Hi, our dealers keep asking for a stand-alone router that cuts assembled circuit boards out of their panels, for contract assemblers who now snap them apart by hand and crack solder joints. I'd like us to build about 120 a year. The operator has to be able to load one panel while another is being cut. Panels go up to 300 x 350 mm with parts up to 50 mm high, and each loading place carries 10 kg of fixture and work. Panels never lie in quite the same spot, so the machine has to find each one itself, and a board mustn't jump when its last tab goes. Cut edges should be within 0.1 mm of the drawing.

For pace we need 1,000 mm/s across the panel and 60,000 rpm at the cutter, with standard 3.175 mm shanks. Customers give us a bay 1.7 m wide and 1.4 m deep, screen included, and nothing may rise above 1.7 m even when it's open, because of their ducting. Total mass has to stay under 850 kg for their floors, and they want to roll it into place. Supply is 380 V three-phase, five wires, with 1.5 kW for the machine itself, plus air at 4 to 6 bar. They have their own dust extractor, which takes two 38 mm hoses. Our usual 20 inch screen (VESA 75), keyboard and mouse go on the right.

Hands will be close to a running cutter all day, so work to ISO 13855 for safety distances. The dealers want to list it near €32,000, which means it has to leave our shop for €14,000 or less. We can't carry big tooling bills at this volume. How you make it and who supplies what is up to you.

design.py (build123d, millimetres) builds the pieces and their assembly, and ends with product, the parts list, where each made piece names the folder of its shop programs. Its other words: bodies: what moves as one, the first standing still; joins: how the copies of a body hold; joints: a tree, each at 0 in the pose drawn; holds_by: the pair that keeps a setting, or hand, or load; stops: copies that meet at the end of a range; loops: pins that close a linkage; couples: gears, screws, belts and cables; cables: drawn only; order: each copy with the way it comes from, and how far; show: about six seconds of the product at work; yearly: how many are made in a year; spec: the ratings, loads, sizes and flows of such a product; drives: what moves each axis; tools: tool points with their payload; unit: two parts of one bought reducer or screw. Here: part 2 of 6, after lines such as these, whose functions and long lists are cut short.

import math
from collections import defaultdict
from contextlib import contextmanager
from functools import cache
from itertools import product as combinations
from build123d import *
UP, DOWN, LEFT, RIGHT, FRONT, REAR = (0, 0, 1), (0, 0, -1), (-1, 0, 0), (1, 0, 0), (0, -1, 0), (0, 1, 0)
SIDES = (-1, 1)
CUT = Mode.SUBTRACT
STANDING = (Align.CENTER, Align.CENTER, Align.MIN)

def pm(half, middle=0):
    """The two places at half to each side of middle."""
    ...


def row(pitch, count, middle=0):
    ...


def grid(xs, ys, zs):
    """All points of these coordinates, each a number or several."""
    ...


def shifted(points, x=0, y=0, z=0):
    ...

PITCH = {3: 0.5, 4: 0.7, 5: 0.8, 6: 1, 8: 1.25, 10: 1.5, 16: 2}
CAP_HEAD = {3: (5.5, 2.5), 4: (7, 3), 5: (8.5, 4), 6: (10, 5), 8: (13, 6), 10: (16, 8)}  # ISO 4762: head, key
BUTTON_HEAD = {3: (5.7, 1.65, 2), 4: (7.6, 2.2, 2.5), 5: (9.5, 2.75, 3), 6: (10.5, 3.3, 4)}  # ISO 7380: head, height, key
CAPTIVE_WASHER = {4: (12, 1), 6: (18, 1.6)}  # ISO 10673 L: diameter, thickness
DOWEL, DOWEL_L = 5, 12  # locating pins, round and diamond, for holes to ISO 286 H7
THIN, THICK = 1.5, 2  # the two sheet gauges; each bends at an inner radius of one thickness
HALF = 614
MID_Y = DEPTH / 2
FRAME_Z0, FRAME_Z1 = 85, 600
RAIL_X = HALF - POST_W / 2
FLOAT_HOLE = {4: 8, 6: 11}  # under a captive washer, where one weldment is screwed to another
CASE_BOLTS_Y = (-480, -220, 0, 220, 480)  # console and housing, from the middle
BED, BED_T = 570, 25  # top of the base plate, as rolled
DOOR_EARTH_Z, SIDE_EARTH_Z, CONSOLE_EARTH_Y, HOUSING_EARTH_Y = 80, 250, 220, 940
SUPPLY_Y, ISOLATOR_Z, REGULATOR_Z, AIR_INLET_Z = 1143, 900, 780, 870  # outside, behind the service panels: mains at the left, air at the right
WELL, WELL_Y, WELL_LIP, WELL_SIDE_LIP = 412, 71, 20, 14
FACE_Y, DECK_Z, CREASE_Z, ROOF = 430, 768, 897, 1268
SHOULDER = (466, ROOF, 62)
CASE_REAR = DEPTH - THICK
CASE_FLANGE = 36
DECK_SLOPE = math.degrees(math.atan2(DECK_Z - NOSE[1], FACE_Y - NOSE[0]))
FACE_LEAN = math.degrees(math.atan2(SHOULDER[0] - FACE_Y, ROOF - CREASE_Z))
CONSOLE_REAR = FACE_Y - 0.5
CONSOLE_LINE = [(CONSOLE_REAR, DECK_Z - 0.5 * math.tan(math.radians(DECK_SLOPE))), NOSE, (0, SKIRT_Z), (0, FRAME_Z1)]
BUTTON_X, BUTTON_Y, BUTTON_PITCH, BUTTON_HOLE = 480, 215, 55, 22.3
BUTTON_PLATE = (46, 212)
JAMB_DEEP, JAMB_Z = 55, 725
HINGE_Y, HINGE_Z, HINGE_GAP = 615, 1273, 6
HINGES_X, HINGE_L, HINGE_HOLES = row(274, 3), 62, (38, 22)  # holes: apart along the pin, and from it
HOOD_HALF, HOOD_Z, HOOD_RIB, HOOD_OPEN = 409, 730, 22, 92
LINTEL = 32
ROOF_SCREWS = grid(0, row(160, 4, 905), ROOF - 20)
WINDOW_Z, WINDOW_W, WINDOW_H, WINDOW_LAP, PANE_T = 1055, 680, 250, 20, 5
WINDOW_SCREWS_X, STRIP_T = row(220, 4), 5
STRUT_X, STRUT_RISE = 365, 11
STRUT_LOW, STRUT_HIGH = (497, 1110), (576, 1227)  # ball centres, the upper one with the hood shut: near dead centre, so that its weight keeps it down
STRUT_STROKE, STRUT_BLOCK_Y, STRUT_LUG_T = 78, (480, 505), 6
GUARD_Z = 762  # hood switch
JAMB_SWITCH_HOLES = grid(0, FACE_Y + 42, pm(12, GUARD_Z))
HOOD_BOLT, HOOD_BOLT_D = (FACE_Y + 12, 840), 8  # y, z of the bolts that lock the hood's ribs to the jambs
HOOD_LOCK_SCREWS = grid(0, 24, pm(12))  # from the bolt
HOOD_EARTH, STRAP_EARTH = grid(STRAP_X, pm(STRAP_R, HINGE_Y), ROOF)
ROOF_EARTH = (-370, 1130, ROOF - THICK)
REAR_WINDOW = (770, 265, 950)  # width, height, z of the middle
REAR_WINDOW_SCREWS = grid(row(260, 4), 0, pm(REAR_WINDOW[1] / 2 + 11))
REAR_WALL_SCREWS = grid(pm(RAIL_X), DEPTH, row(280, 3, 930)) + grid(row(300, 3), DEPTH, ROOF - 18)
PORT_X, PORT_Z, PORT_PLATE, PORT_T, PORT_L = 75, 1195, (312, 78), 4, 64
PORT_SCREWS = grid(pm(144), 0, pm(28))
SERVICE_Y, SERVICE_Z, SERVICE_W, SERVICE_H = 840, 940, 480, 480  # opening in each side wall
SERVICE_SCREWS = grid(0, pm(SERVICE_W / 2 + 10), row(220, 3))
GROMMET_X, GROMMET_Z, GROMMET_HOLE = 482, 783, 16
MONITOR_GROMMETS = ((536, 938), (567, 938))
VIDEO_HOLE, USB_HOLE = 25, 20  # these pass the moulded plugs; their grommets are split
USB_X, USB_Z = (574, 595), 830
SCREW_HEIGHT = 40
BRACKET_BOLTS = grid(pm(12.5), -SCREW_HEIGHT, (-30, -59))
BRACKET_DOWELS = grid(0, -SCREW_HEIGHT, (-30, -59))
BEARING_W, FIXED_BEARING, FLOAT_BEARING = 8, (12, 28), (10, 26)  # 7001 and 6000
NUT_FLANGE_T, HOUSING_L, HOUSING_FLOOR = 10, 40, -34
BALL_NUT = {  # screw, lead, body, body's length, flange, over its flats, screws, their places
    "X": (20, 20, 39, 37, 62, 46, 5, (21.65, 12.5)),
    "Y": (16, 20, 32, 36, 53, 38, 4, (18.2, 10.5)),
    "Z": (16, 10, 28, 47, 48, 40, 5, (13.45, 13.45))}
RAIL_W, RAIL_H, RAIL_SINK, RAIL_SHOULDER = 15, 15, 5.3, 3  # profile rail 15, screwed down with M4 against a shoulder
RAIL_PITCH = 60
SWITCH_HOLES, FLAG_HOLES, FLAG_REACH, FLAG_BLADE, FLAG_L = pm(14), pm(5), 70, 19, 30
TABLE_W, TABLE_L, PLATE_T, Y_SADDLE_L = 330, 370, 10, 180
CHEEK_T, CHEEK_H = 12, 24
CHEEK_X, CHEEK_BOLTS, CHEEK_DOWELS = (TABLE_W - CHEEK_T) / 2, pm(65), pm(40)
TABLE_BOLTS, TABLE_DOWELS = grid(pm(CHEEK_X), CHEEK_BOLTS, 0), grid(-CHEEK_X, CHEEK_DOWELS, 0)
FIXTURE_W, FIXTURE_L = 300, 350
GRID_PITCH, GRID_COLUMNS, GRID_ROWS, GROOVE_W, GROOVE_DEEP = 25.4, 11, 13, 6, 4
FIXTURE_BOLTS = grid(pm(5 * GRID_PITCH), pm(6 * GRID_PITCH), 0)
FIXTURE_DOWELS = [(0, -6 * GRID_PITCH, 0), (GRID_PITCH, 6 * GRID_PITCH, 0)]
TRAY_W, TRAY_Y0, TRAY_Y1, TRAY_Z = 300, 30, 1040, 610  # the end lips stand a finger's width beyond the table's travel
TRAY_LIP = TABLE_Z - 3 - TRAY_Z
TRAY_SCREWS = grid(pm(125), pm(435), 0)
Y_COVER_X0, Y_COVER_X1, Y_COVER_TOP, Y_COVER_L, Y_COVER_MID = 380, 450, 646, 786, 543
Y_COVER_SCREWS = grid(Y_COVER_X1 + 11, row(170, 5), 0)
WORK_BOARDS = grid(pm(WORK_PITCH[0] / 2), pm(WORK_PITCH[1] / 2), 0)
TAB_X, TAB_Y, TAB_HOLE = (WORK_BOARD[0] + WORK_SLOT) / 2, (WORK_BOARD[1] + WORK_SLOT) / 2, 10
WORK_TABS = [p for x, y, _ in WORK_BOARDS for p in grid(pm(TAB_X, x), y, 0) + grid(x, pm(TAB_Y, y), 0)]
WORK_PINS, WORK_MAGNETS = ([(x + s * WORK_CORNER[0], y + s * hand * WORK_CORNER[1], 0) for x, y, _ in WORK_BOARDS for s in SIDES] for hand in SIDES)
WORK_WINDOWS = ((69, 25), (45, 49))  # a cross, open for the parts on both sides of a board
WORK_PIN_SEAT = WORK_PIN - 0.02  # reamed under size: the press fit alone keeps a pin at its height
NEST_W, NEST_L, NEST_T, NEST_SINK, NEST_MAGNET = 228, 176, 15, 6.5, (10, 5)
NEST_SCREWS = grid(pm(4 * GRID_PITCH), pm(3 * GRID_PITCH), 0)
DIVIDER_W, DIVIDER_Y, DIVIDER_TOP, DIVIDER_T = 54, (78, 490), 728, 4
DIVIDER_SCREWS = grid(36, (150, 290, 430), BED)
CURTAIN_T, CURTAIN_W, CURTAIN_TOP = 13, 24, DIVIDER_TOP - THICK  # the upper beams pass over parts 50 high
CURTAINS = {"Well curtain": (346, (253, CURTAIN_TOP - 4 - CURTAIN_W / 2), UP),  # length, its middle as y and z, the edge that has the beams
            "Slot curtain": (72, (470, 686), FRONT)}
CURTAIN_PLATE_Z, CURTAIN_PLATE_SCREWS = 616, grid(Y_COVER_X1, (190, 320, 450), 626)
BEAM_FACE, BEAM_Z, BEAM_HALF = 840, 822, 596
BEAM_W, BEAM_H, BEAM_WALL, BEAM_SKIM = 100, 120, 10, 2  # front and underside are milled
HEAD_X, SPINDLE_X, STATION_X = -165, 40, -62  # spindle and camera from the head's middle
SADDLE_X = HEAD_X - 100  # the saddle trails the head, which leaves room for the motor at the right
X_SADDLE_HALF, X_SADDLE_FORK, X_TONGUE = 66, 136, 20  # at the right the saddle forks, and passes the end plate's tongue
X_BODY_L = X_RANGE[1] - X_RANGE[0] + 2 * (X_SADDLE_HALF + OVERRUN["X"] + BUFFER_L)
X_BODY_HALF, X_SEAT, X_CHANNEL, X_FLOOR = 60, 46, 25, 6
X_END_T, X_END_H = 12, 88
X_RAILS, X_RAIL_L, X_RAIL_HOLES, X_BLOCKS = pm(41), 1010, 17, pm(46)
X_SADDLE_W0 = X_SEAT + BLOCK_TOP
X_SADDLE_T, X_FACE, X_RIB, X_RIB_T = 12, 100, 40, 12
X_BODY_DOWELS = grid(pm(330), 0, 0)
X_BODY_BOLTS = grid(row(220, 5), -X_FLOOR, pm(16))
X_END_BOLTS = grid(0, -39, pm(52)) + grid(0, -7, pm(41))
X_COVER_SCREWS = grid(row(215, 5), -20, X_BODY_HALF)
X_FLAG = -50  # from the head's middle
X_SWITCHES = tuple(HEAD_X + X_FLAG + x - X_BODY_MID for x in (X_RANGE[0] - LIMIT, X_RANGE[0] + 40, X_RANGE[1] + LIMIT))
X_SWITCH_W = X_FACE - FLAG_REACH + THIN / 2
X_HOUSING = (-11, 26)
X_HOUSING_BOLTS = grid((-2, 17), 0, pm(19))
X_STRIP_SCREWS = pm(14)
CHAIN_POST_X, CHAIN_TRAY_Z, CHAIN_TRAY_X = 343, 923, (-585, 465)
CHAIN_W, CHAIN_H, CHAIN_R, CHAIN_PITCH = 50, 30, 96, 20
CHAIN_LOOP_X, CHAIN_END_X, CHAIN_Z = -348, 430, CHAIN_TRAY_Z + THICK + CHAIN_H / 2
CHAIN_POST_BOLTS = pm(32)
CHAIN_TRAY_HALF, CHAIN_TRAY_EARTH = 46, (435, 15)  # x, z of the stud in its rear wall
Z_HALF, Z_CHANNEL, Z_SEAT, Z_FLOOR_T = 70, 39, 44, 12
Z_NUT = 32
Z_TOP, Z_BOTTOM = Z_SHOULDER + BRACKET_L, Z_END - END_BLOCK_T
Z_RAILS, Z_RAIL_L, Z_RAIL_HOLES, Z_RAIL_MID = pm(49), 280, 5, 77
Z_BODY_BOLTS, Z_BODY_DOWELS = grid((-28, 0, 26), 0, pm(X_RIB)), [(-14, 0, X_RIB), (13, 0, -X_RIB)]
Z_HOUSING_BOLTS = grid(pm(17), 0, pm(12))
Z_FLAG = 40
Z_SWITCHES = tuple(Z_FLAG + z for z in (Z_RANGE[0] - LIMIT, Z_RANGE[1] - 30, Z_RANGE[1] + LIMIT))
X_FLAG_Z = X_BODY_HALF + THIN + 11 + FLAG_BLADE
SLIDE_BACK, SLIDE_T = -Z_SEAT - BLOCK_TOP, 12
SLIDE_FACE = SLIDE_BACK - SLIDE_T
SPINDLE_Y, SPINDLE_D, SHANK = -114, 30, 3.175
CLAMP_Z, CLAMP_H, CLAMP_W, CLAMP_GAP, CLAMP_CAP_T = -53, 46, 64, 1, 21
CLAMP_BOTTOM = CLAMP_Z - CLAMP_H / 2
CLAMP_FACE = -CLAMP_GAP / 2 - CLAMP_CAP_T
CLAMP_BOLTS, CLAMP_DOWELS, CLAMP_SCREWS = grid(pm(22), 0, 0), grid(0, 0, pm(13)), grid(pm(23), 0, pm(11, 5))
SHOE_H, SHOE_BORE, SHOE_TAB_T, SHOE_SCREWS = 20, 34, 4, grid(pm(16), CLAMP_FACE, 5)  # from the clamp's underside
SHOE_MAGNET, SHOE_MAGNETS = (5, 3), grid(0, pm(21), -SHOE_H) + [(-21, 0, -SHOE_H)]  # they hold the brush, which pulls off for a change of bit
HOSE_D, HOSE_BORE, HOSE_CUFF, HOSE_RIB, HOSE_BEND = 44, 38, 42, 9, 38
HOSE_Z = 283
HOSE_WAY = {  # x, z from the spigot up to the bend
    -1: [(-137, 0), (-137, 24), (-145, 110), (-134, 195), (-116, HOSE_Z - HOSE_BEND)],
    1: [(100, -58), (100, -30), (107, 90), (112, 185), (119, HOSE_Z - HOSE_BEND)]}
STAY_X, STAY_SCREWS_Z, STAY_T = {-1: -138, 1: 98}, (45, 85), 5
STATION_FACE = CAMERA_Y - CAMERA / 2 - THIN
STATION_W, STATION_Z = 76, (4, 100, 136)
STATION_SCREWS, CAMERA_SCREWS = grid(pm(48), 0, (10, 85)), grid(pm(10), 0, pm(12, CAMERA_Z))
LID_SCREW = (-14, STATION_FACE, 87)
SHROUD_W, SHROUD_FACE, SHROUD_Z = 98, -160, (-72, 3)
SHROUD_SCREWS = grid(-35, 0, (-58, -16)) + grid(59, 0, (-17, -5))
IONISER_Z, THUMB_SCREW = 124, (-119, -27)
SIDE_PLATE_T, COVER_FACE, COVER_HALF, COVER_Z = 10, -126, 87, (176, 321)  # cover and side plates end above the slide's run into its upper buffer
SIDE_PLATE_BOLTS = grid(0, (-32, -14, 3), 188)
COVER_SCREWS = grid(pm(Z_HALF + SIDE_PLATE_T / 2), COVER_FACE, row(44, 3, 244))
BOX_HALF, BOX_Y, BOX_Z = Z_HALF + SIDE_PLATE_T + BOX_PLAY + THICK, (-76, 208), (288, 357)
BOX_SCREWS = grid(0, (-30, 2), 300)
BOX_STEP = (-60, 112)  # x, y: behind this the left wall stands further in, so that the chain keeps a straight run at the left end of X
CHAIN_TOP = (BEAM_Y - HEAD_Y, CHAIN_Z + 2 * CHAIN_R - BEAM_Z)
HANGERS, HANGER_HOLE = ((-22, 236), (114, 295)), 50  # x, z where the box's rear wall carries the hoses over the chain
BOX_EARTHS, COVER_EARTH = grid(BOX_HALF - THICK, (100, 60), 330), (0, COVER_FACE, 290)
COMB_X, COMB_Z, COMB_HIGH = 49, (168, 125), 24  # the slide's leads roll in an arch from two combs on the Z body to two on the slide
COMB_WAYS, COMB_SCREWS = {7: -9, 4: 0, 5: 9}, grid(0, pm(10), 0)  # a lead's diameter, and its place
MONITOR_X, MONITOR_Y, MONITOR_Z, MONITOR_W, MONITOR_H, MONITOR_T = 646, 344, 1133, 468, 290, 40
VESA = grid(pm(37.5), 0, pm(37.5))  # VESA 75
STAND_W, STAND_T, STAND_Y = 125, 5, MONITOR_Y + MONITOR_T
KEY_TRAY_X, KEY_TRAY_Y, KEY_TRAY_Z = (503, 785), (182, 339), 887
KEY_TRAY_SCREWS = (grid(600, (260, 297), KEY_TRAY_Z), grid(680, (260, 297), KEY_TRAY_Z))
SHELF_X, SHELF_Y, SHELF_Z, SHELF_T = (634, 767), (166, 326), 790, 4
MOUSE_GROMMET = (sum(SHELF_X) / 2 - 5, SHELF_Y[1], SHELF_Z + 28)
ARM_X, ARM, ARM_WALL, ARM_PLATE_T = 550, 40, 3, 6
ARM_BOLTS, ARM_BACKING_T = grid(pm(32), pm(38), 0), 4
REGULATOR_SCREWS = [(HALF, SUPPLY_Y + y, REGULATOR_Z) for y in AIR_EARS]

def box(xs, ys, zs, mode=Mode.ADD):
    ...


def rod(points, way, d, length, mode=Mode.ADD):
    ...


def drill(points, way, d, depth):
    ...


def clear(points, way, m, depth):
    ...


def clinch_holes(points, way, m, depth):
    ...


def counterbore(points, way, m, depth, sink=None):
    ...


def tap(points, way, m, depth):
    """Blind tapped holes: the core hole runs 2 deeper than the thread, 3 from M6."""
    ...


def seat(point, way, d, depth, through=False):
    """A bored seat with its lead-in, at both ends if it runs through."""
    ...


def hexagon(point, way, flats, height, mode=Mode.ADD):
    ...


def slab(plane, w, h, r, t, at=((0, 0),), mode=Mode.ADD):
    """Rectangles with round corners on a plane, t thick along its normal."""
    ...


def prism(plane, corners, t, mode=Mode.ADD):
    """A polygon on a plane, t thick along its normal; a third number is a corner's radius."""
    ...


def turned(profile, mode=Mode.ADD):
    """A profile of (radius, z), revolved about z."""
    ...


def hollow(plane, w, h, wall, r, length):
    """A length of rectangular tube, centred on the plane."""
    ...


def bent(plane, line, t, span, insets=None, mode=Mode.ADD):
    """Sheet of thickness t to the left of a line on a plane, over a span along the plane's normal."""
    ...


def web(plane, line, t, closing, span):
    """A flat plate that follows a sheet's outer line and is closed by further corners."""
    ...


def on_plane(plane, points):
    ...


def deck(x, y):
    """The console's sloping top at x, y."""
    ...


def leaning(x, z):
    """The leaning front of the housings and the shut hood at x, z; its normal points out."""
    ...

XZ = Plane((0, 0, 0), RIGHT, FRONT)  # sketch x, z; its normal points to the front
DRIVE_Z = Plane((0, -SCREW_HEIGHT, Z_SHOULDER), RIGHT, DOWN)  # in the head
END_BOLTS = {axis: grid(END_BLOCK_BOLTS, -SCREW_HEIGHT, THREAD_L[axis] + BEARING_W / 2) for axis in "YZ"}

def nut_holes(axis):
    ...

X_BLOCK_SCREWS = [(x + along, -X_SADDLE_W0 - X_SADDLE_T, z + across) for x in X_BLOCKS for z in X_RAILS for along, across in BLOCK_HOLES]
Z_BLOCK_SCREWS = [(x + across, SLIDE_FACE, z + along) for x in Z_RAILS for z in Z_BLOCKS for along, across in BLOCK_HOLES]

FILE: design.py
@cache
def make_table_cheek():
    with BuildPart() as cheek:
        Box(CHEEK_T, Y_SADDLE_L, CHEEK_H, align=STANDING)
        clear(grid(0, CHEEK_BOLTS, 0), UP, 5, CHEEK_H)
        drill(grid(0, CHEEK_DOWELS, 0), UP, DOWEL, CHEEK_H)
    return cheek.part


@cache
def make_table():
    with BuildPart() as table:
        slab(Plane.XY, TABLE_W, TABLE_L, 8, PLATE_T)
        counterbore(shifted(TABLE_BOLTS, z=PLATE_T), DOWN, 5, PLATE_T)
        drill(FIXTURE_BOLTS, UP, 5, PLATE_T)
        drill(TABLE_DOWELS + FIXTURE_DOWELS, UP, DOWEL, PLATE_T)
    return table.part


@cache
def make_grid_fixture():
    """Islands on a one inch grid, each tapped for the screws of a nest."""
    taken = [(round(x), round(y)) for x, y, _ in FIXTURE_BOLTS + FIXTURE_DOWELS]
    with BuildPart() as fixture:
        Box(FIXTURE_W, FIXTURE_L, PLATE_T, align=STANDING)
        with BuildSketch(Plane.XY.offset(PLATE_T)):
            with GridLocations(GRID_PITCH, 0, GRID_COLUMNS + 1, 1):
                Rectangle(GROOVE_W, FIXTURE_L)
            with GridLocations(0, GRID_PITCH, 1, GRID_ROWS + 1):
                Rectangle(FIXTURE_W, GROOVE_W)
        extrude(amount=-GROOVE_DEEP, mode=CUT)
        drill([p for p in grid(row(GRID_PITCH, GRID_COLUMNS), row(GRID_PITCH, GRID_ROWS), 0) if (round(p[0]), round(p[1])) not in taken], UP, 4, PLATE_T)
        counterbore(shifted(FIXTURE_BOLTS, z=PLATE_T), DOWN, 5, PLATE_T)
        drill(FIXTURE_DOWELS, UP, DOWEL, PLATE_T)
    return fixture.part


def work_openings(t):
    """A window for each board's parts, and a hole for the bit at each tab."""
    with BuildSketch() as windows:
        with Locations(*WORK_BOARDS):
            for w, h in WORK_WINDOWS:
                RectangleRounded(w, h, 5)
    extrude(windows.sketch, t, mode=CUT)
    drill(WORK_TABS, UP, TAB_HOLE, t)


@cache
def make_nest():
    """Made for one kind of panel. Each board keeps its place on it when its last tab is cut."""
    with BuildPart() as nest:
        slab(Plane.XY, NEST_W, NEST_L, 6, NEST_T)
        work_openings(NEST_T)
        counterbore(shifted(NEST_SCREWS, z=NEST_T), DOWN, 4, NEST_T, NEST_SINK)
        drill(WORK_PINS, UP, WORK_PIN_SEAT, NEST_T)
        drill(shifted(WORK_MAGNETS, z=NEST_T), DOWN, NEST_MAGNET[0] + 0.1, NEST_MAGNET[1] + 0.1)
    return nest.part


@cache
def make_hold_down_plate():
    """The nest's magnets draw it onto the corners of each board with about 45 N in all; the suction lifts with 15 at most. Its ends overhang for the fingers."""
    with BuildPart() as plate:
        slab(Plane.XY, NEST_W + 24, NEST_L, 10, THIN)
        work_openings(THIN)
        clear(WORK_PINS, UP, 3, THIN)
    return plate.part


@cache
def make_dust_tray():
    """Stands still between the table and its saddle, and keeps the dust off the rails."""
    x, y, edge = TRAY_W / 2, (TRAY_Y1 - TRAY_Y0) / 2, 2 * THIN
    with BuildPart() as tray:
        bent(XZ, [(-x, TRAY_LIP), (-x, 0), (x, 0), (x, TRAY_LIP)], THIN, pm(y - edge))
        bent(Plane.YZ, [(-y, TRAY_LIP), (-y, 0), (y, 0), (y, TRAY_LIP)], THIN, pm(x - edge))
        clear(TRAY_SCREWS, UP, 5, THIN)
    return tray.part


@cache
def make_y_cover():
    top = Y_COVER_TOP - BED
    with BuildPart() as cover:
        bent(XZ, [(Y_COVER_X1 + 19, THICK), (Y_COVER_X1, THICK), (Y_COVER_X1, top), (Y_COVER_X0, top), (Y_COVER_X0, top - 12)], THICK, pm(Y_COVER_L / 2))
        clear(Y_COVER_SCREWS, UP, 4, THICK)
        clinch_holes([(x, s * (y - Y_COVER_MID), z - BED) for x, y, z in CURTAIN_PLATE_SCREWS for s in SIDES], LEFT, 4, THICK)  # a set for each side
    return cover.part


def curtain_place(name, x, look):
    """Where a bar lies on a face at x, looking to the left (-1) or right (1). Its own y is the edge with the beams."""
    _, (y, z), edge = CURTAINS[name]
    return Plane((x, y, z), Vector(edge).cross(Vector(look, 0, 0)), (look, 0, 0))


def curtain_screws(name):
    """They stand unevenly, so that those of two bars back to back miss each other."""
    half = CURTAINS[name][0] / 2
    return grid((8 - half, half - 18), -4, 0)


def curtain_holes(x, t):
    for name, look in combinations(CURTAINS, SIDES):
        drill(on_plane(curtain_place(name, x, look), curtain_screws(name)), RIGHT, 3, t)


@cache
def make_divider():
    """Parts the two wells, and carries the senders of the light curtains under its cap."""
    half = DIVIDER_T / 2
    with BuildPart() as divider:
        bent(XZ, [(-half, CURTAIN_TOP), (-half, BED), (46, BED)], DIVIDER_T, [-y for y in DIVIDER_Y])
        clear(DIVIDER_SCREWS, UP, 5, DIVIDER_T)
        curtain_holes(-half, DIVIDER_T)
    return divider.part


@cache
def make_divider_cap():
    with BuildPart() as cap:
        slab(Plane.XY, DIVIDER_W, DIVIDER_Y[1] - DIVIDER_Y[0], 4, THICK)
    return cap.part


@cache
def make_curtain_plate():
    """Stands on a Y cover, under the console's deck, and carries the receivers. x = 0 is its left face."""
    (front, rear), step = DIVIDER_Y, FACE_Y - 2
    with BuildPart() as plate:
        prism(Plane.YZ, [(front, CURTAIN_TOP, 3), (front, 690, 6), (170, CURTAIN_PLATE_Z, 6), (rear, CURTAIN_PLATE_Z, 3), (rear, JAMB_Z - 3, 3), (step, JAMB_Z - 3), (step, CURTAIN_TOP)], DIVIDER_T)
        clear([(0, y, z) for _, y, z in CURTAIN_PLATE_SCREWS], RIGHT, 4, DIVIDER_T)
        curtain_holes(0, DIVIDER_T)
    return plate.part


# ================================================================ X module: y = 0 is the beam's face, z = 0 the screw's level
X_DATUM = X_RAILS[1] + RAIL_W / 2
X_BODY_SIDE = [(0, X_BODY_HALF), (-X_SEAT - RAIL_SHOULDER, X_BODY_HALF), (-X_SEAT - RAIL_SHOULDER, X_DATUM), (-X_SEAT, X_DATUM), (-X_SEAT, X_CHANNEL), (-X_FLOOR, X_CHANNEL)]
X_BODY_SECTION = X_BODY_SIDE + [(y, -z) for y, z in reversed(X_BODY_SIDE)]
X_BODY_VOIDS = [[(-13, s * 31), (-13, s * 48), (13 - X_SEAT, s * 48), (13 - X_SEAT, s * 31)] for s in SIDES]


@cache
def make_x_body():
    half = X_BODY_L / 2
    with BuildPart() as body:
        prism(Plane.YZ.offset(-half), X_BODY_SECTION, X_BODY_L)
        for void in X_BODY_VOIDS:
            prism(Plane.YZ.offset(-half), void, X_BODY_L, CUT)
        clear(X_BODY_BOLTS, REAR, 6, X_FLOOR)
        drill(X_BODY_DOWELS, FRONT, DOWEL, X_FLOOR)
        drill(grid(row(RAIL_PITCH, X_RAIL_HOLES), -X_SEAT, X_RAILS), REAR, 4, 13)
        tap([(x + dx, -X_SWITCH_W, X_BODY_HALF) for x in X_SWITCHES for dx in SWITCH_HOLES], DOWN, 3, 7)
        for s in SIDES:
            tap(shifted(X_END_BOLTS, s * half), (-s, 0, 0), 5, 12)
            drill([(x, y, s * z) for x, y, z in X_COVER_SCREWS], (0, 0, -s), 4, 12)
    return body.part


@cache
def make_x_end_plate():
    """x = 0 lies on the body's end. At the left its bore seats the floating bearing; at the right the screw passes through."""
    side = [(-0.5, X_BODY_HALF), (2 - X_SADDLE_W0, X_BODY_HALF), (2 - X_SADDLE_W0, X_TONGUE, 3.5), (-X_END_H, X_TONGUE)]
    with BuildPart() as plate:
        prism(Plane.YZ, side + [(y, -z, *r) for y, z, *r in reversed(side)], X_END_T)
        seat((0, -SCREW_HEIGHT, 0), RIGHT, FLOAT_BEARING[1], X_END_T, True)
        counterbore(shifted(X_END_BOLTS, X_END_T), LEFT, 5, X_END_T)
        drill([(0, -X_SADDLE_W0 - X_SADDLE_T / 2, 0)], RIGHT, 4, X_END_T)
        tap(grid(X_END_T / 2, -X_END_H, X_STRIP_SCREWS), REAR, 4, 10)
    return plate.part


@cache
def make_x_nut_housing():
    with BuildPart() as housing:
        box(X_HOUSING, (-X_SADDLE_W0, -12), pm(X_CHANNEL - 1.5))
        seat((X_HOUSING[0], -SCREW_HEIGHT, 0), RIGHT, BALL_NUT["X"][2], X_HOUSING[1] - X_HOUSING[0], True)
        tap([(X_HOUSING[0], y - SCREW_HEIGHT, z) for y, z in nut_holes("X")], RIGHT, 5, 12)
        tap(shifted(X_HOUSING_BOLTS, y=-X_SADDLE_W0), REAR, 4, 10)
    return housing.part


X_SADDLE_DOWELS = shifted(Z_BODY_DOWELS, HEAD_X - SADDLE_X, -X_FACE)


@cache
def make_x_saddle():
    """Its two ribs reach out through the slots above and below the cover strip."""
    face = -X_SADDLE_W0 - X_SADDLE_T
    with BuildPart() as saddle:
        box((-X_SADDLE_HALF, X_SADDLE_FORK), (face, -X_SADDLE_W0), pm(X_BODY_HALF - 1))
        for z in pm(X_RIB):
            box((-X_SADDLE_HALF, X_SADDLE_FORK), (-X_FACE, face), pm(X_RIB_T / 2, z))
        slab(XZ.offset(X_SADDLE_W0), 2 * (X_SADDLE_FORK - X_SADDLE_HALF), 2 * X_TONGUE + 3, 6.5, X_SADDLE_T, [(X_SADDLE_FORK, 0)], CUT)
        counterbore(X_BLOCK_SCREWS, REAR, 4, X_SADDLE_T)
        counterbore(shifted(X_HOUSING_BOLTS, y=face), REAR, 4, X_SADDLE_T)
        tap(shifted(Z_BODY_BOLTS, HEAD_X - SADDLE_X, -X_FACE), REAR, 5, 12)
        drill(X_SADDLE_DOWELS, REAR, DOWEL, X_FACE - X_SADDLE_W0)
    return saddle.part


@cache
def make_x_cover_strip():
    with BuildPart() as strip:
        box(pm(X_BODY_L / 2 + X_END_T), (-5, 0), pm(X_RIB - X_RIB_T / 2 - 2))
        clear(grid(pm((X_BODY_L + X_END_T) / 2), 0, X_STRIP_SCREWS), FRONT, 4, 5)
    return strip.part


@cache
def make_x_side_cover():
    top = X_BODY_HALF + THIN
    with BuildPart() as cover:
        bent(Plane.YZ, [(-8, top), (-X_END_H - 5, top), (-X_END_H - 5, X_RIB + X_RIB_T / 2 + 2)], THIN, pm(X_BODY_L / 2 + X_END_T))
        clear(X_COVER_SCREWS, UP, 4, THIN)
        clear([(x + dx, -X_SWITCH_W, X_BODY_HALF) for x in X_SWITCHES for dx in SWITCH_HOLES], UP, 3, THIN)
    return cover.part


@cache
def make_chain_post():
    height = CHAIN_TRAY_Z - BEAM_Z - BEAM_H / 2
    with BuildPart() as post:
        Box(25, 76, height, align=STANDING)
        clear(grid(0, CHAIN_POST_BOLTS, 0), UP, 5, height)
    return post.part


@cache
def make_chain_tray():
    with BuildPart() as tray:
        bent(Plane.YZ, [(-CHAIN_TRAY_HALF, 26), (-CHAIN_TRAY_HALF, 0), (CHAIN_TRAY_HALF, 0), (CHAIN_TRAY_HALF, 26)], THICK, CHAIN_TRAY_X)
        drill([(CHAIN_TRAY_EARTH[0], CHAIN_TRAY_HALF, CHAIN_TRAY_EARTH[1])], FRONT, 6, THICK)
        clear(grid(pm(CHAIN_POST_X), CHAIN_POST_BOLTS, 0), UP, 5, THICK)
        clinch_holes(grid(CHAIN_END_X - 12, CHAIN_POST_BOLTS, 0), UP, 4, THICK)
    return tray.part


# ================================================================ head
Z_DOWELS = Z_BODY_DOWELS + on_plane(DRIVE_Z, BRACKET_DOWELS)


@cache
def make_z_body():
    with BuildPart() as body:
        box(pm(Z_HALF), (-Z_SEAT - RAIL_SHOULDER, Z_FLOOR_T), (Z_BOTTOM, Z_TOP))
        box(pm(Z_RAILS[1] + RAIL_W / 2), (-Z_SEAT - RAIL_SHOULDER, -Z_SEAT), (Z_BOTTOM, Z_TOP), CUT)
        box(pm(Z_CHANNEL), (-Z_SEAT, 0), (Z_BOTTOM, Z_TOP), CUT)
        tap(grid(Z_RAILS, -Z_SEAT, row(RAIL_PITCH, Z_RAIL_HOLES, Z_RAIL_MID)), REAR, 4, 13)
        counterbore(Z_BODY_BOLTS, REAR, 5, Z_FLOOR_T)
        drill(on_plane(DRIVE_Z, BRACKET_BOLTS + END_BOLTS["Z"]), REAR, 5, Z_FLOOR_T)
        drill(Z_DOWELS, REAR, DOWEL, Z_FLOOR_T)
        tap(shifted(grid(FLAG_HOLES, Z_FLOOR_T, X_FLAG_Z + 14), X_FLAG) + [(x, Z_FLOOR_T, COMB_Z[0] + z) for x in pm(COMB_X) for _, z, _ in COMB_SCREWS], FRONT, 3, 9)
        tap([(-Z_HALF, SLIDE_BACK + FLAG_REACH - THIN / 2, z + dz) for z in Z_SWITCHES for dz in SWITCH_HOLES], RIGHT, 3, 7)
        for s in SIDES:
            tap(shifted(SIDE_PLATE_BOLTS, s * Z_HALF), (-s, 0, 0), 5, 12)
    return body.part


@cache
def make_z_nut_housing():
    """Its origin is the middle of the bore."""
    face = SLIDE_BACK + SCREW_HEIGHT
    with BuildPart() as housing:
        box(pm(24), (face, -HOUSING_FLOOR), pm(HOUSING_L / 2))
        seat((0, 0, -HOUSING_L / 2), UP, BALL_NUT["Z"][2], HOUSING_L, True)
        tap([(x, y, -HOUSING_L / 2) for x, y in nut_holes("Z")], UP, 5, 12)
        tap(shifted(Z_HOUSING_BOLTS, y=face), REAR, 5, 11.5)
    return housing.part


SLIDE_DOWELS = shifted(CLAMP_DOWELS, SPINDLE_X, SLIDE_FACE, CLAMP_Z)


@cache
def make_z_slide():
    low = CLAMP_BOTTOM
    with BuildPart() as slide:
        prism(XZ.offset(-SLIDE_BACK), [(-111, SHROUD_Z[0], 3), (-12, SHROUD_Z[0], 3), (-12, -25, 7), (7, -25, 7), (7, low, 3), (73, low, 3), (73, 30, 7), (110, 30, 5), (110, 100, 5), (68, 100, 7), (68, 140, 5),
                                       (-68, 140, 5), (-68, 100, 7), (-152, 100, 5), (-152, -44, 5), (-111, -44, 7)], SLIDE_T)
        counterbore(Z_BLOCK_SCREWS, REAR, 4, SLIDE_T)
        counterbore(shifted(Z_HOUSING_BOLTS, 0, SLIDE_FACE, Z_NUT), REAR, 5, SLIDE_T)
        clear(shifted(CLAMP_BOLTS, SPINDLE_X, SLIDE_FACE, CLAMP_Z), REAR, 5, SLIDE_T)
        drill(SLIDE_DOWELS, REAR, DOWEL, SLIDE_T)
        clear(shifted(SHROUD_SCREWS, STATION_X, SLIDE_FACE), REAR, 4, SLIDE_T)
        drill(shifted(STATION_SCREWS, STATION_X, SLIDE_FACE) + grid(tuple(STAY_X.values()), SLIDE_FACE, STAY_SCREWS_Z), REAR, 4, SLIDE_T)
        drill(grid(-Z_HALF - 11 - FLAG_BLADE - 14, SLIDE_FACE, tuple(Z_FLAG + z for z in FLAG_HOLES)), REAR, 3, SLIDE_T)
        drill([(x, SLIDE_FACE, COMB_Z[1] + z) for x in pm(COMB_X) for _, z, _ in COMB_SCREWS], REAR, 3, SLIDE_T)
        drill([(THUMB_SCREW[0], SLIDE_FACE, THUMB_SCREW[1])], REAR, 5, SLIDE_T)
    return slide.part


CLAMP_BACK = SLIDE_FACE - SPINDLE_Y
CLAMP_PINS = shifted(CLAMP_DOWELS, y=CLAMP_BACK)


@cache
def make_spindle_clamp():
    """Its origin is on the spindle's axis, at half height."""
    with BuildPart() as clamp:
        box(pm(CLAMP_W / 2), (CLAMP_GAP / 2, CLAMP_BACK), pm(CLAMP_H / 2))
        drill([(0, 0, -CLAMP_H / 2)], UP, SPINDLE_D, CLAMP_H)
        tap(shifted(CLAMP_SCREWS, y=CLAMP_GAP / 2), REAR, 4, 11)
        tap(shifted(CLAMP_BOLTS, y=CLAMP_BACK), FRONT, 5, 11)
        drill(CLAMP_PINS, FRONT, DOWEL, 7)
        drill(CLAMP_PINS, FRONT, DOWEL - 0.2, 8)
    return clamp.part


@cache
def make_clamp_cap():
    back, face, half = -CLAMP_GAP / 2, CLAMP_FACE, CLAMP_W / 2
    with BuildPart() as cap:
        prism(Plane.XY.offset(-CLAMP_H / 2), [(-half, back), (-half, face, 3), (half, face, 3), (half, back)], CLAMP_H)
        drill([(0, 0, -CLAMP_H / 2)], UP, SPINDLE_D, CLAMP_H)
        counterbore(shifted(CLAMP_SCREWS, y=face), REAR, 4, CLAMP_CAP_T)
        tap(shifted(SHOE_SCREWS, z=-CLAMP_H / 2), REAR, 4, 10)
    return cap.part


@cache
def make_dust_shoe():
    """Hangs under the clamp round the spindle's nose, and ends above the collet; a flat duct leads the dust to the right and up into the hose."""
    port, cuff = HOSE_WAY[1][0][0] - SPINDLE_X, HOSE_WAY[1][0][1] - CLAMP_BOTTOM
    wall, duct, tab = 2.5, 30, XZ.offset(-CLAMP_FACE)
    with BuildPart() as shoe:
        turned([(0, 0), (28, 0), (28, -8), (25, -SHOE_H), (0, -SHOE_H)])
        slab(Plane.XY, 44, 20, 2, -4, [(0, CLAMP_FACE - SHOE_TAB_T + 10)])
        slab(tab, 44, 13, 2, SHOE_TAB_T, [(0, 3.5)])
        prism(XZ.offset(-duct / 2 - wall), [(10, 0), (34, 0), (port - 14, 10), (port + wall, 10), (port + wall, -8), (36, -SHOE_H), (10, -SHOE_H)], duct + 2 * wall)
        with Locations((port, 0, 11)):
            Sphere(HOSE_CUFF / 2 - 1)
        rod([(port, 0, 11)], UP, HOSE_BORE, cuff + 11)
        drill([(port, 0, 9)], UP, HOSE_BORE - 6, cuff + 13)
        with Locations((port, 0, 11)):
            Sphere(HOSE_CUFF / 2 - 4, mode=CUT)
        prism(XZ.offset(-duct / 2), [(0, -wall), (35, -wall), (port - 13, 7), (port, 7), (port, -6), (35, wall - SHOE_H), (0, wall - SHOE_H)], duct, CUT)
        drill([(0, 0, 0)], DOWN, SPINDLE_D + 0.6, wall)
        drill([(0, 0, -wall)], DOWN, SHOE_BORE, SHOE_H)
        drill(SHOE_MAGNETS, UP, SHOE_MAGNET[0] + 0.3, SHOE_MAGNET[1])
        clear(SHOE_SCREWS, FRONT, 4, SHOE_TAB_T)
    return shoe.part


@cache
def make_lead_comb():
    """Stands on z = 0. Each lead snaps into a seat a little smaller than itself."""
    with BuildPart() as comb:
        slab(Plane.XY, 32, 28, 4, 3)
        box(pm(16), pm(6), (3, COMB_HIGH + 5))
        for d, x in COMB_WAYS.items():
            drill([(x, -6, COMB_HIGH)], REAR, d - 0.2, 12)
            box(pm(0.38 * d, x), pm(6), (COMB_HIGH, COMB_HIGH + 5), CUT)
        clear(COMB_SCREWS, UP, 3, 3)
    return comb.part


@cache
def make_suction_nozzle():
    """Draws off what the ioniser's air lifts under the camera. Its mouth is small, so that four fifths of the air pass the bit. Its origin is on the hose's axis, at the hose's lower end."""
    x = HOSE_WAY[-1][0][0]
    with BuildPart() as nozzle:
        slab(Plane.XY, 46, 52, 4, -45, [(2, SLIDE_FACE - SPINDLE_Y - 26)])
        rod([(0, 0, 0)], UP, HOSE_BORE, 22)
        turned([(0, 22), (16, 22), (16, 2), (13, -8), (13, -30), (6, -42), (6, -45), (0, -45)], CUT)
        clear([(THUMB_SCREW[0] - x, SLIDE_FACE - SPINDLE_Y, THUMB_SCREW[1])], FRONT, 5, 52)
    return nozzle.part


def hose_stay(side):
    """Rises behind a hose and holds its upper cuff."""
    x, top = STAY_X[side], HOSE_WAY[side][-1][0]
    knee = HOSE_WAY[side][-2]
    with BuildPart() as stay:
        prism(XZ, [(x - 10, 33, 4), (x + 10, 33, 4), (x + 10, 110), (knee[0] + 10, knee[1]), (top + 10, HOSE_Z), (top - 10, HOSE_Z), (knee[0] - 10, knee[1]), (x - 10, 110)], -STAY_T)
        rod([(top, 0, HOSE_Z)], REAR, HOSE_CUFF + 14, STAY_T)
        drill([(top, 0, HOSE_Z)], REAR, HOSE_CUFF + 0.4, STAY_T)
        box(pm(HOSE_CUFF / 2 - 0.5, top), (0, STAY_T), (HOSE_Z, HOSE_Z + HOSE_CUFF), CUT)  # the cuff is pushed in from above
        box(pm(HOSE_CUFF, top), (0, STAY_T), (HOSE_Z + 12, HOSE_Z + HOSE_CUFF), CUT)
        clear(grid(x, 0, STAY_SCREWS_Z), REAR, 4, STAY_T)
    return stay.part


@cache
def make_left_hose_stay():
    return hose_stay(-1)


@cache
def make_right_hose_stay():
    return hose_stay(1)


@cache
def make_camera_housing():
    half, foot = STATION_W / 2, SLIDE_FACE - THIN
    with BuildPart() as housing:
        bent(Plane.XY, [(-half - 18, foot), (-half, foot), (-half, STATION_FACE), (half, STATION_FACE), (half, foot), (half + 18, foot)], THIN, STATION_Z[:2])
        box(pm(half - 7), (STATION_FACE, STATION_FACE + THIN), STATION_Z[1:])  # tab for the ioniser
        clear(shifted(STATION_SCREWS, y=foot), REAR, 4, THIN)
        clear(shifted(CAMERA_SCREWS, y=STATION_FACE) + [LID_SCREW], REAR, 3, THIN)
        clinch_holes(grid(pm(9), STATION_FACE, IONISER_Z), REAR, 3, THIN)
    return housing.part


@cache
def make_camera_lid():
    """Keeps dust off the camera; the leads come down behind it."""
    face = STATION_FACE + THIN
    with BuildPart() as lid:
        bent(Plane.YZ, [(face + 20, STATION_Z[1]), (face, STATION_Z[1]), (face, LID_SCREW[2] - 8)], THIN, pm(STATION_W / 2 - 2 * THIN - 0.2))
        clinch_holes(shifted([LID_SCREW], y=THIN), REAR, 3, THIN)
    return lid.part

@cache
def make_light_shroud():
    half = SHROUD_W / 2
    with BuildPart() as shroud:
        bent(Plane.XY, [(-half + 21, SLIDE_FACE), (-half, SLIDE_FACE), (-half, SHROUD_FACE), (half, SHROUD_FACE), (half, SLIDE_FACE - THICK), (half + 18, SLIDE_FACE - THICK)], THICK, SHROUD_Z)
        clinch_holes(shifted(SHROUD_SCREWS, y=SLIDE_FACE), FRONT, 4, THICK)
    return shroud.part


@cache
def make_head_side_plate():
    half = SIDE_PLATE_T / 2
    with BuildPart() as plate:
        box(pm(half), (COVER_FACE, Z_FLOOR_T), COVER_Z)
        clear(shifted(SIDE_PLATE_BOLTS, half), LEFT, 5, SIDE_PLATE_T)
        drill(shifted(BOX_SCREWS, half), LEFT, 4, SIDE_PLATE_T)
        tap([(0, y, z) for x, y, z in COVER_SCREWS if x > 0], REAR, 4, 9)
    return plate.part


@cache
def make_head_cover():
    face, top = COVER_FACE - THIN, COVER_Z[1] + 2 * THIN
    with BuildPart() as cover:
        bent(Plane.YZ, [(BOX_Y[0] - 1, top), (face, top), (face, COVER_Z[0])], THIN, pm(COVER_HALF))
        clear(COVER_SCREWS, FRONT, 4, THIN)
    return cover.part


@cache
def make_cable_box():
    """Covers the Z motor and reaches back to the cable chain, whose moving end it carries; its rear wall carries both hoses."""
    edge, (low, top), (x, y) = 2 * THICK, BOX_Z, BOX_STEP
    rear, rim, ((x0, z0), (x1, z1)) = BOX_Y[1] + edge, HANGER_HOLE / 2 + 7, HANGERS
    with BuildPart() as cover:
        bent(XZ, [(BOX_HALF, low), (BOX_HALF, top), (x + edge, top)], THICK, (-BOX_Y[0] - edge, -BOX_Y[1]))
        bent(XZ, [(0, top), (-BOX_HALF, top), (-BOX_HALF, low)], THICK, (-BOX_Y[0] - edge, -y))
        bent(XZ, [(0, top), (x, top), (x, low)], THICK, (-y - edge, -BOX_Y[1]))
        bent(Plane.YZ, [(0, top), (BOX_Y[0], top), (BOX_Y[0], COVER_Z[1] + 1)], THICK, pm(BOX_HALF - edge))
        bent(Plane.YZ, [(rear, top - 20), (rear, top), (0, top)], THICK, (x + edge, BOX_HALF - edge))
        prism(XZ.offset(-rear), [(x + edge, top - 10), (x + edge, z0 - rim, rim - 2), (x0 + rim - 12, z0 - rim, 20), (x1 + rim, z1 - rim + 4, 30), (x1 + rim, z1 + rim, 30), (BOX_HALF - edge, top - 10)], THICK)
        drill([(at[0], rear, at[1]) for at in HANGERS], FRONT, HANGER_HOLE, THICK)
        for s in SIDES:
            clear(shifted(BOX_SCREWS, s * BOX_HALF), (-s, 0, 0), 4, THICK)
        drill(BOX_EARTHS, RIGHT, 6, THICK)
        slab(Plane.YZ.offset(x), CHAIN_W - 2, CHAIN_H - 2, 4, THICK, [CHAIN_TOP], CUT)
        clinch_holes(shifted(grid(x, CHAIN_POST_BOLTS, 0), 0, *CHAIN_TOP), RIGHT, 4, THICK)
    return cover.part


# ================================================================ console and upper housing, all on the machine's side outline
HOUSING_LINE = [(CASE_REAR, ROOF), SHOULDER, (FACE_Y, CREASE_Z), (FACE_Y, JAMB_Z)]
ROOF_HINGE_SCREWS = [(x + dx, HINGE_Y + HINGE_HOLES[1], ROOF) for x in HINGES_X for dx in pm(HINGE_HOLES[0] / 2)]
CASE_BOLTS = [MID_Y + y for y in CASE_BOLTS_Y]


@cache
def make_console_skin():
    top = deck(0, WELL_Y)
    length = (FACE_Y - WELL_Y) / math.cos(math.radians(DECK_SLOPE))
    edge = 2 * THICK
    with BuildPart() as skin:
        bent(Plane.YZ, CONSOLE_LINE, THICK, pm(HALF - THICK))
        prism(top.offset(1), [(-WELL - edge, 0), (WELL + edge, 0), (WELL + edge, length + 1), (-WELL - edge, length + 1)], -THICK - 2, CUT)
        across = Plane(top.origin, RIGHT, -top.y_dir)
        bent(across, [(WELL + 20, 0), (WELL, 0), (WELL, -WELL_SIDE_LIP)], THICK, (4 - length, -edge))  # lips along the well
        bent(across, [(-WELL, -WELL_SIDE_LIP), (-WELL, 0), (-WELL - 20, 0)], THICK, (4 - length, -edge))
        bent(Plane(top.origin, top.y_dir, RIGHT), [(edge, -WELL_LIP), (edge, 0), (-20, 0)], THICK, pm(WELL - WELL_LIP))  # and under the operator's wrists
        for s in SIDES:
            drill(on_plane(deck(s * BUTTON_X, BUTTON_Y), grid(0, row(BUTTON_PITCH, 3), 0)), -top.z_dir, BUTTON_HOLE, THICK)
    return skin.part


def console_cheek(side):
    edge = FRAME_Z1 + 2 * THICK
    with BuildPart() as cheek:
        web(Plane.YZ, CONSOLE_LINE[:-1] + [(0, edge)], THICK, [(CONSOLE_REAR, edge)], (HALF - THICK, HALF))
        bent(XZ, [(HALF - CASE_FLANGE, FRAME_Z1), (HALF, FRAME_Z1), (HALF, edge + 1)], THICK, (-CONSOLE_REAR, -2 * THICK))
        clinch_holes(grid(RAIL_X, CASE_BOLTS[:2], FRAME_Z1), UP, 6, THICK)
        if side < 0:
            mirror(about=Plane.YZ, mode=Mode.REPLACE)
        else:
            drill([(RAIL_X, CONSOLE_EARTH_Y, FRAME_Z1)], UP, 6, THICK)
    return cheek.part


@cache
def make_left_console_cheek():
    return console_cheek(-1)


@cache
def make_right_console_cheek():
    return console_cheek(1)


@cache
def make_button_plate():
    with BuildPart() as plate:
        slab(Plane.XY, *BUTTON_PLATE, 5, THIN)
        drill(grid(0, row(BUTTON_PITCH, 3), 0), UP, BUTTON_HOLE, THIN)
    return plate.part


def side_wall(side):
    low, back = FRAME_Z1 + 2 * THICK, CASE_REAR - 2 * THICK
    with BuildPart() as wall:
        web(Plane.YZ, [(back, ROOF), *HOUSING_LINE[1:3], (FACE_Y, low)], THICK, [(back, low)], (HALF - THICK, HALF))
        bent(XZ, [(HALF - CASE_FLANGE, FRAME_Z1), (HALF, FRAME_Z1), (HALF, low + 1)], THICK, (-back, -FACE_Y))
        bent(Plane.XY, [(HALF, back - 1), (HALF, CASE_REAR), (HALF - CASE_FLANGE, CASE_REAR)], THICK, (low, ROOF - 2 * THICK))
        slab(Plane.YZ.offset(HALF), SERVICE_W, SERVICE_H, 15, -THICK, [(SERVICE_Y, SERVICE_Z)], CUT)
        clinch_holes(shifted(SERVICE_SCREWS, HALF, SERVICE_Y, SERVICE_Z), LEFT, 4, THICK)
        clinch_holes(grid(RAIL_X, CASE_BOLTS[2:], FRAME_Z1), UP, 6, THICK)
        drill([(RAIL_X, HOUSING_EARTH_Y, FRAME_Z1)], UP, 6, THICK)
        clinch_holes([(x, CASE_REAR, z) for x, _, z in REAR_WALL_SCREWS if x == RAIL_X], FRONT, 4, THICK)
        if side < 0:
            drill([(HALF, SUPPLY_Y, ISOLATOR_Z)], LEFT, BUTTON_HOLE, THICK)
            mirror(about=Plane.YZ, mode=Mode.REPLACE)
        else:
            drill([(HALF, SUPPLY_Y, AIR_INLET_Z)], LEFT, 14.5, THICK)
            clinch_holes(REGULATOR_SCREWS, LEFT, 4, THICK)
    return wall.part


@cache
def make_left_side_wall():
    return side_wall(-1)


@cache
def make_right_side_wall():
    return side_wall(1)


@cache
def make_service_panel():
    with BuildPart() as panel:
        slab(Plane.YZ, SERVICE_W + 40, SERVICE_H + 40, 12, THIN)
        clear(SERVICE_SCREWS, RIGHT, 4, THIN)
    return panel.part


def shoulder(side):
    """Front and top of a side housing."""
    with BuildPart() as skin:
        bent(Plane.YZ, HOUSING_LINE, THICK, (side * (WELL + THICK), side * (HALF - THICK)))
        drill([(side * GROMMET_X, FACE_Y, GROMMET_Z)], REAR, GROMMET_HOLE, THICK)
        if side > 0:
            inward = -leaning(0, 0).z_dir
            drill([leaning(*at).origin for at in MONITOR_GROMMETS], inward, VIDEO_HOLE, THICK)
            clear(on_plane(leaning(ARM_X, MONITOR_Z), ARM_BOLTS), inward, 6, THICK)
            slab(XZ.offset(-FACE_Y), 9, 16, 1, -THICK, [(x, USB_Z) for x in USB_X], CUT)
    return skin.part


@cache
def make_left_shoulder():
    return shoulder(-1)


@cache
def make_right_shoulder():
    return shoulder(1)


@cache
def make_jamb():
    with BuildPart() as jamb:
        bent(Plane.YZ, HOUSING_LINE, THICK, pm(THICK / 2), (0, JAMB_DEEP))
        clinch_holes(shifted(ROOF_SCREWS, -THICK / 2), RIGHT, 4, THICK)
        clear(shifted(JAMB_SWITCH_HOLES, -THICK / 2), RIGHT, 4, THICK)
        drill([(-THICK / 2, *HOOD_BOLT)], RIGHT, HOOD_BOLT_D + 1, THICK)
        clear(shifted(HOOD_LOCK_SCREWS, -THICK / 2, *HOOD_BOLT), RIGHT, 4, THICK)
    return jamb.part


@cache
def make_hood_stop():
    """The rebate that the hood's ribs close on."""
    top = leaning(0, 1200).origin
    with BuildPart() as stop:
        bent(Plane.YZ, [(top.Y + HOOD_RIB, top.Z), (FACE_Y + HOOD_RIB, CREASE_Z), (FACE_Y + HOOD_RIB, JAMB_Z)], THICK, pm(7))
    return stop.part


@cache
def make_strut_bracket():
    """Welded to a jamb; its origin is the seat of the ball stud."""
    with BuildPart() as bracket:
        box((0, WELL - STRUT_X - STRUT_RISE), [y - STRUT_LOW[0] for y in STRUT_BLOCK_Y], pm(25))
        tap([(0, 0, 0)], RIGHT, 6, 9)
    return bracket.part


@cache
def make_roof():
    front, low, edge = HINGE_Y + HINGE_GAP, ROOF - LINTEL, 2 * THICK
    with BuildPart() as roof:
        bent(Plane.YZ, [(CASE_REAR, low), (CASE_REAR, ROOF), (front, ROOF), (front, low)], THICK, pm(WELL - edge))
        bent(XZ, [(WELL, low), (WELL, ROOF), (-WELL, ROOF), (-WELL, low)], THICK, (edge - CASE_REAR, -front - edge))
        clear(ROOF_HINGE_SCREWS, DOWN, 4, THICK)
        drill([STRAP_EARTH, (*ROOF_EARTH[:2], ROOF)], DOWN, 6, THICK)
        clinch_holes([(x, CASE_REAR, z) for x, _, z in REAR_WALL_SCREWS if abs(x) < WELL], FRONT, 4, THICK)
        for s in SIDES:
            clear(shifted(ROOF_SCREWS, s * WELL), (-s, 0, 0), 4, THICK)
    return roof.part


@cache
def make_rear_wall():
    with BuildPart() as wall:
        box(pm(HALF), (0, THICK), (FRAME_Z1, ROOF))
        slab(XZ, *REAR_WINDOW[:2], 6, -THICK, [(0, REAR_WINDOW[2])], CUT)
        drill([(x, 0, z) for x, _, z in REAR_WALL_SCREWS], REAR, FLOAT_HOLE[4], THICK)
        clear(shifted(REAR_WINDOW_SCREWS, z=REAR_WINDOW[2]) + shifted(PORT_SCREWS, z=PORT_Z), REAR, 4, THICK)
        drill(grid(pm(PORT_X), 0, PORT_Z), REAR, HOSE_BORE + 12, THICK)
    return wall.part


@cache
def make_rear_pane():
    with BuildPart() as pane:
        slab(XZ, REAR_WINDOW[0] + 44, REAR_WINDOW[1] + 44, 6, PANE_T)
        drill(REAR_WINDOW_SCREWS, FRONT, 7, PANE_T)  # room for the acrylic to grow
    return pane.part


@cache
def make_rear_window_frame():
    with BuildPart() as frame:
        slab(XZ, REAR_WINDOW[0] + 44, REAR_WINDOW[1] + 44, 6, STRIP_T)
        slab(XZ, *REAR_WINDOW[:2], 6, STRIP_T, mode=CUT)
        drill(REAR_WINDOW_SCREWS, FRONT, 4, STRIP_T)
    return frame.part


@cache
def make_port_plate():
    with BuildPart() as plate:
        slab(XZ, *PORT_PLATE, 5, PORT_T)
        drill(grid(pm(PORT_X), 0, 0), FRONT, HOSE_BORE + 0.2, PORT_T)
        drill(PORT_SCREWS, FRONT, 4, PORT_T)
    return plate.part


@cache
def make_port_tube():
    with BuildPart() as tube:
        Cylinder(HOSE_BORE / 2, PORT_L)
        Cylinder(HOSE_BORE / 2 - THIN, PORT_L, mode=CUT)
    return tube.part


# ================================================================ hood, drawn shut on the same outline
HOOD_LINE = [(HINGE_Y - HINGE_GAP, ROOF), SHOULDER, (FACE_Y, CREASE_Z), (FACE_Y, HOOD_Z)]
WINDOW_SCREWS = grid(WINDOW_SCREWS_X, pm((WINDOW_H + WINDOW_LAP) / 2), 0)
GUARD_SCREWS = grid(HOOD_HALF - 22, FACE_Y, pm(9, GUARD_Z))
HOOD_HINGE_SCREWS = [(x + dx, HINGE_Y - HINGE_HOLES[1], ROOF) for x in HINGES_X for dx in pm(HINGE_HOLES[0] / 2)]


@cache
def make_hood_skin():
    window = leaning(0, WINDOW_Z)
    with BuildPart() as skin:
        bent(Plane.YZ, [(HOOD_LINE[0][0], ROOF - HOOD_RIB), *HOOD_LINE, (FACE_Y + HOOD_RIB - 1, HOOD_Z)], THIN, pm(HOOD_HALF - THIN))
        slab(window, WINDOW_W, WINDOW_H, 15, -THIN, mode=CUT)
        clear(on_plane(window, WINDOW_SCREWS), -window.z_dir, 4, THIN)
        clear(HOOD_HINGE_SCREWS, DOWN, 4, THIN)
        clear(GUARD_SCREWS, REAR, 4, THIN)
    return skin.part


@cache
def make_hood_rib():
    with BuildPart() as rib:
        bent(Plane.YZ, HOOD_LINE, THIN, pm(THIN / 2), (0, HOOD_RIB - 0.2))
        box(pm(THIN / 2), (FACE_Y, FACE_Y + HOOD_RIB), (HOOD_Z, HOOD_Z + 100))  # this land meets the stop
        drill([(-THIN / 2, *HOOD_BOLT)], RIGHT, HOOD_BOLT_D + 3, THIN)
    return rib.part


@cache
def make_strut_lug():
    """A rib under the hood's top, from its rear flange to its shoulder; its origin is on the ball stud's axis."""
    top, rear, front = ROOF - THIN - STRUT_HIGH[1], HOOD_LINE[0][0] - THIN - STRUT_HIGH[0], -46
    with BuildPart() as lug:
        prism(Plane.YZ.offset(-STRUT_LUG_T / 2), [(front, top), (rear - 3, top), (rear, top - 3), (rear, top - 18), (10, -12, 6), (-10, -12, 6), (front, top - 10)], STRUT_LUG_T)
        drill([(-STRUT_LUG_T / 2, 0, 0)], RIGHT, 6, STRUT_LUG_T)
    return lug.part


@cache
def make_hood_window():
    with BuildPart() as pane:
        slab(Plane.XY, WINDOW_W + 2 * WINDOW_LAP, WINDOW_H + 2 * WINDOW_LAP, 10, PANE_T)
        drill(WINDOW_SCREWS, UP, 7, PANE_T)  # room for the acrylic to grow
    return pane.part


@cache
def make_window_strip():
    with BuildPart() as strip:
        slab(Plane.XY, WINDOW_W + WINDOW_LAP, WINDOW_LAP - 2, 3, STRIP_T)
        drill(grid(WINDOW_SCREWS_X, 0, 0), UP, 4, STRIP_T)
    return strip.part


# ================================================================ monitor station
ARM_FRONT = STAND_Y + STAND_T + ARM_PLATE_T
ARM_SEAT = leaning(ARM_X, MONITOR_Z).offset(ARM_PLATE_T)
ARM_L = leaning(ARM_X, MONITOR_Z).origin.Y - ARM_PLATE_T / math.cos(math.radians(FACE_LEAN)) - ARM_FRONT


@cache
def make_arm_wall_plate():
    with BuildPart() as plate:
        slab(Plane.XY, 86, 100, 6, ARM_PLATE_T)
        drill(ARM_BOLTS, UP, 6, ARM_PLATE_T)
        drill([(0, 0, 0)], UP, 12, ARM_PLATE_T)  # vent
    return plate.part


@cache
def make_arm_backing_plate():
    """Welded inside the right housing; it spreads the arm's load to the wall and the jamb."""
    with BuildPart() as plate:
        slab(Plane.XY, HALF - WELL - 12, 140, 6, -ARM_BACKING_T, [((HALF + WELL) / 2 - ARM_X, 0)])
        clear(ARM_BOLTS, DOWN, 6, ARM_BACKING_T)
    return plate.part


@cache
def make_arm_tube():
    with BuildPart() as tube:
        hollow(XZ.offset(-ARM_L / 2 - 5), ARM, ARM, ARM_WALL, ARM_WALL + 1, ARM_L + 10)
        split(bisect_by=Plane((0, ARM_L, 0), RIGHT, ARM_SEAT.z_dir))
    return tube.part


@cache
def make_arm_front_plate():
    with BuildPart() as plate:
        slab(XZ, 174, 100, 6, -ARM_PLATE_T, [(-37, 0)])
        clear(VESA, REAR, 4, ARM_PLATE_T)
    return plate.part


STAND_KNEE, STAND_HEEL = (STAND_Y + STAND_T, 973), (MONITOR_Y, KEY_TRAY_Z - STAND_T)
STAND_SLOPE = (Vector(0, *STAND_KNEE) - Vector(0, *STAND_HEEL)).normalized()
STAND_HOLE, STAND_BACK = Vector(0, *STAND_HEEL) + STAND_SLOPE * 40, Vector(0, STAND_SLOPE.Z, -STAND_SLOPE.Y)


@cache
def make_monitor_stand():
    with BuildPart() as stand:
        bent(Plane.YZ, [(240, STAND_HEEL[1]), STAND_HEEL, STAND_KNEE, (STAND_KNEE[0], MONITOR_Z + 50)], STAND_T, pm(STAND_W / 2))
        clear(shifted(VESA, 0, STAND_Y, MONITOR_Z), REAR, 4, STAND_T)
        drill([STAND_HOLE], -STAND_BACK, USB_HOLE, STAND_T)  # for the keyboard's lead
        drill(shifted(KEY_TRAY_SCREWS[0], -MONITOR_X), DOWN, 4, STAND_T)
        clear(shifted(KEY_TRAY_SCREWS[1], -MONITOR_X), DOWN, 4, STAND_T)
    return stand.part


@cache
def make_keyboard_tray():
    with BuildPart() as tray:
        bent(Plane.YZ, [(KEY_TRAY_Y[0], 13), (KEY_TRAY_Y[0], 0), (KEY_TRAY_Y[1], 0)], THICK, KEY_TRAY_X)
        clear(shifted(KEY_TRAY_SCREWS[0] + KEY_TRAY_SCREWS[1], z=-KEY_TRAY_Z), UP, 4, THICK)
    return tray.part


@cache
def make_mouse_shelf():
    top = KEY_TRAY_Z - STAND_T - SHELF_Z
    with BuildPart() as shelf:
        bent(Plane.YZ, [(SHELF_Y[0], 0), (SHELF_Y[1], 0), (SHELF_Y[1], top), (248, top)], SHELF_T, SHELF_X)
        drill([(x, y, top) for x, y, _ in KEY_TRAY_SCREWS[1]], DOWN, 4, SHELF_T)
        drill(shifted([MOUSE_GROMMET], z=-SHELF_Z), FRONT, USB_HOLE, SHELF_T)
    return shelf.part


# ================================================================ bought parts
@cache
def make_screw(head, m, length):
    """ISO 4762 for "Cap", ISO 7380 for "Button"."""
    tip = [(0, -length), (m / 2 - 0.6 * PITCH[m], -length), (m / 2, 0.6 * PITCH[m] - length), (m / 2, 0)]
    with BuildPart() as screw:
        if head == "Cap":
            (d, key), height = CAP_HEAD[m], m
            turned(tip + [(d / 2, 0), (d / 2, 0.9 * m), (d / 2 - 0.1 * m, m), (0, m)])
        else:
            d, height, key = BUTTON_HEAD[m]
            turned(tip + [(d / 2, 0), (d / 2, 0.15 * height), (0.42 * d, 0.55 * height), (0.27 * d, height), (0, height)])
        hexagon((0, 0, height), DOWN, key, 0.55 * height, CUT)
    return screw.part


@cache
def make_washer_screw(m, length):
    """A cap screw with a captive washer (ISO 10644); z = 0 is the washer's underside."""
    d, t = CAPTIVE_WASHER[m]
    with BuildPart() as screw:
        add(Pos(0, 0, t) * make_screw("Cap", m, length))
        rod([(0, 0, 0)], UP, d, t)
    return screw.part


def ring(inside, outside, z0, z1):
    with BuildPart() as part:
        turned([(inside / 2, z0), (outside / 2, z0), (outside / 2, z1), (inside / 2, z1)])
    return part.part


def hex_nut(m, flats, height):
    with BuildPart() as nut:
        hexagon((0, 0, 0), UP, flats, height)
        drill([(0, 0, 0)], UP, m, height)
    return nut.part


@cache
def make_m4_nut():
    return hex_nut(4, 7, 3.2)


@cache
def make_earth_stud():
    with BuildPart() as stud:  # ISO 13918 PT, M6 x 16
        turned([(0, 0), (3.75, 0), (3.75, 1), (2.7, 1), (2.7, 2), (3, 2), (3, 15.4), (2.4, 16), (0, 16)])
    return stud.part


@cache
def make_earth_clinch_stud():
    with BuildPart() as stud:  # M6 x 16, its head flush with the sheet
        turned([(0, 0), (3, 0), (3, 15.4), (2.4, 16), (0, 16)])
    return stud.part
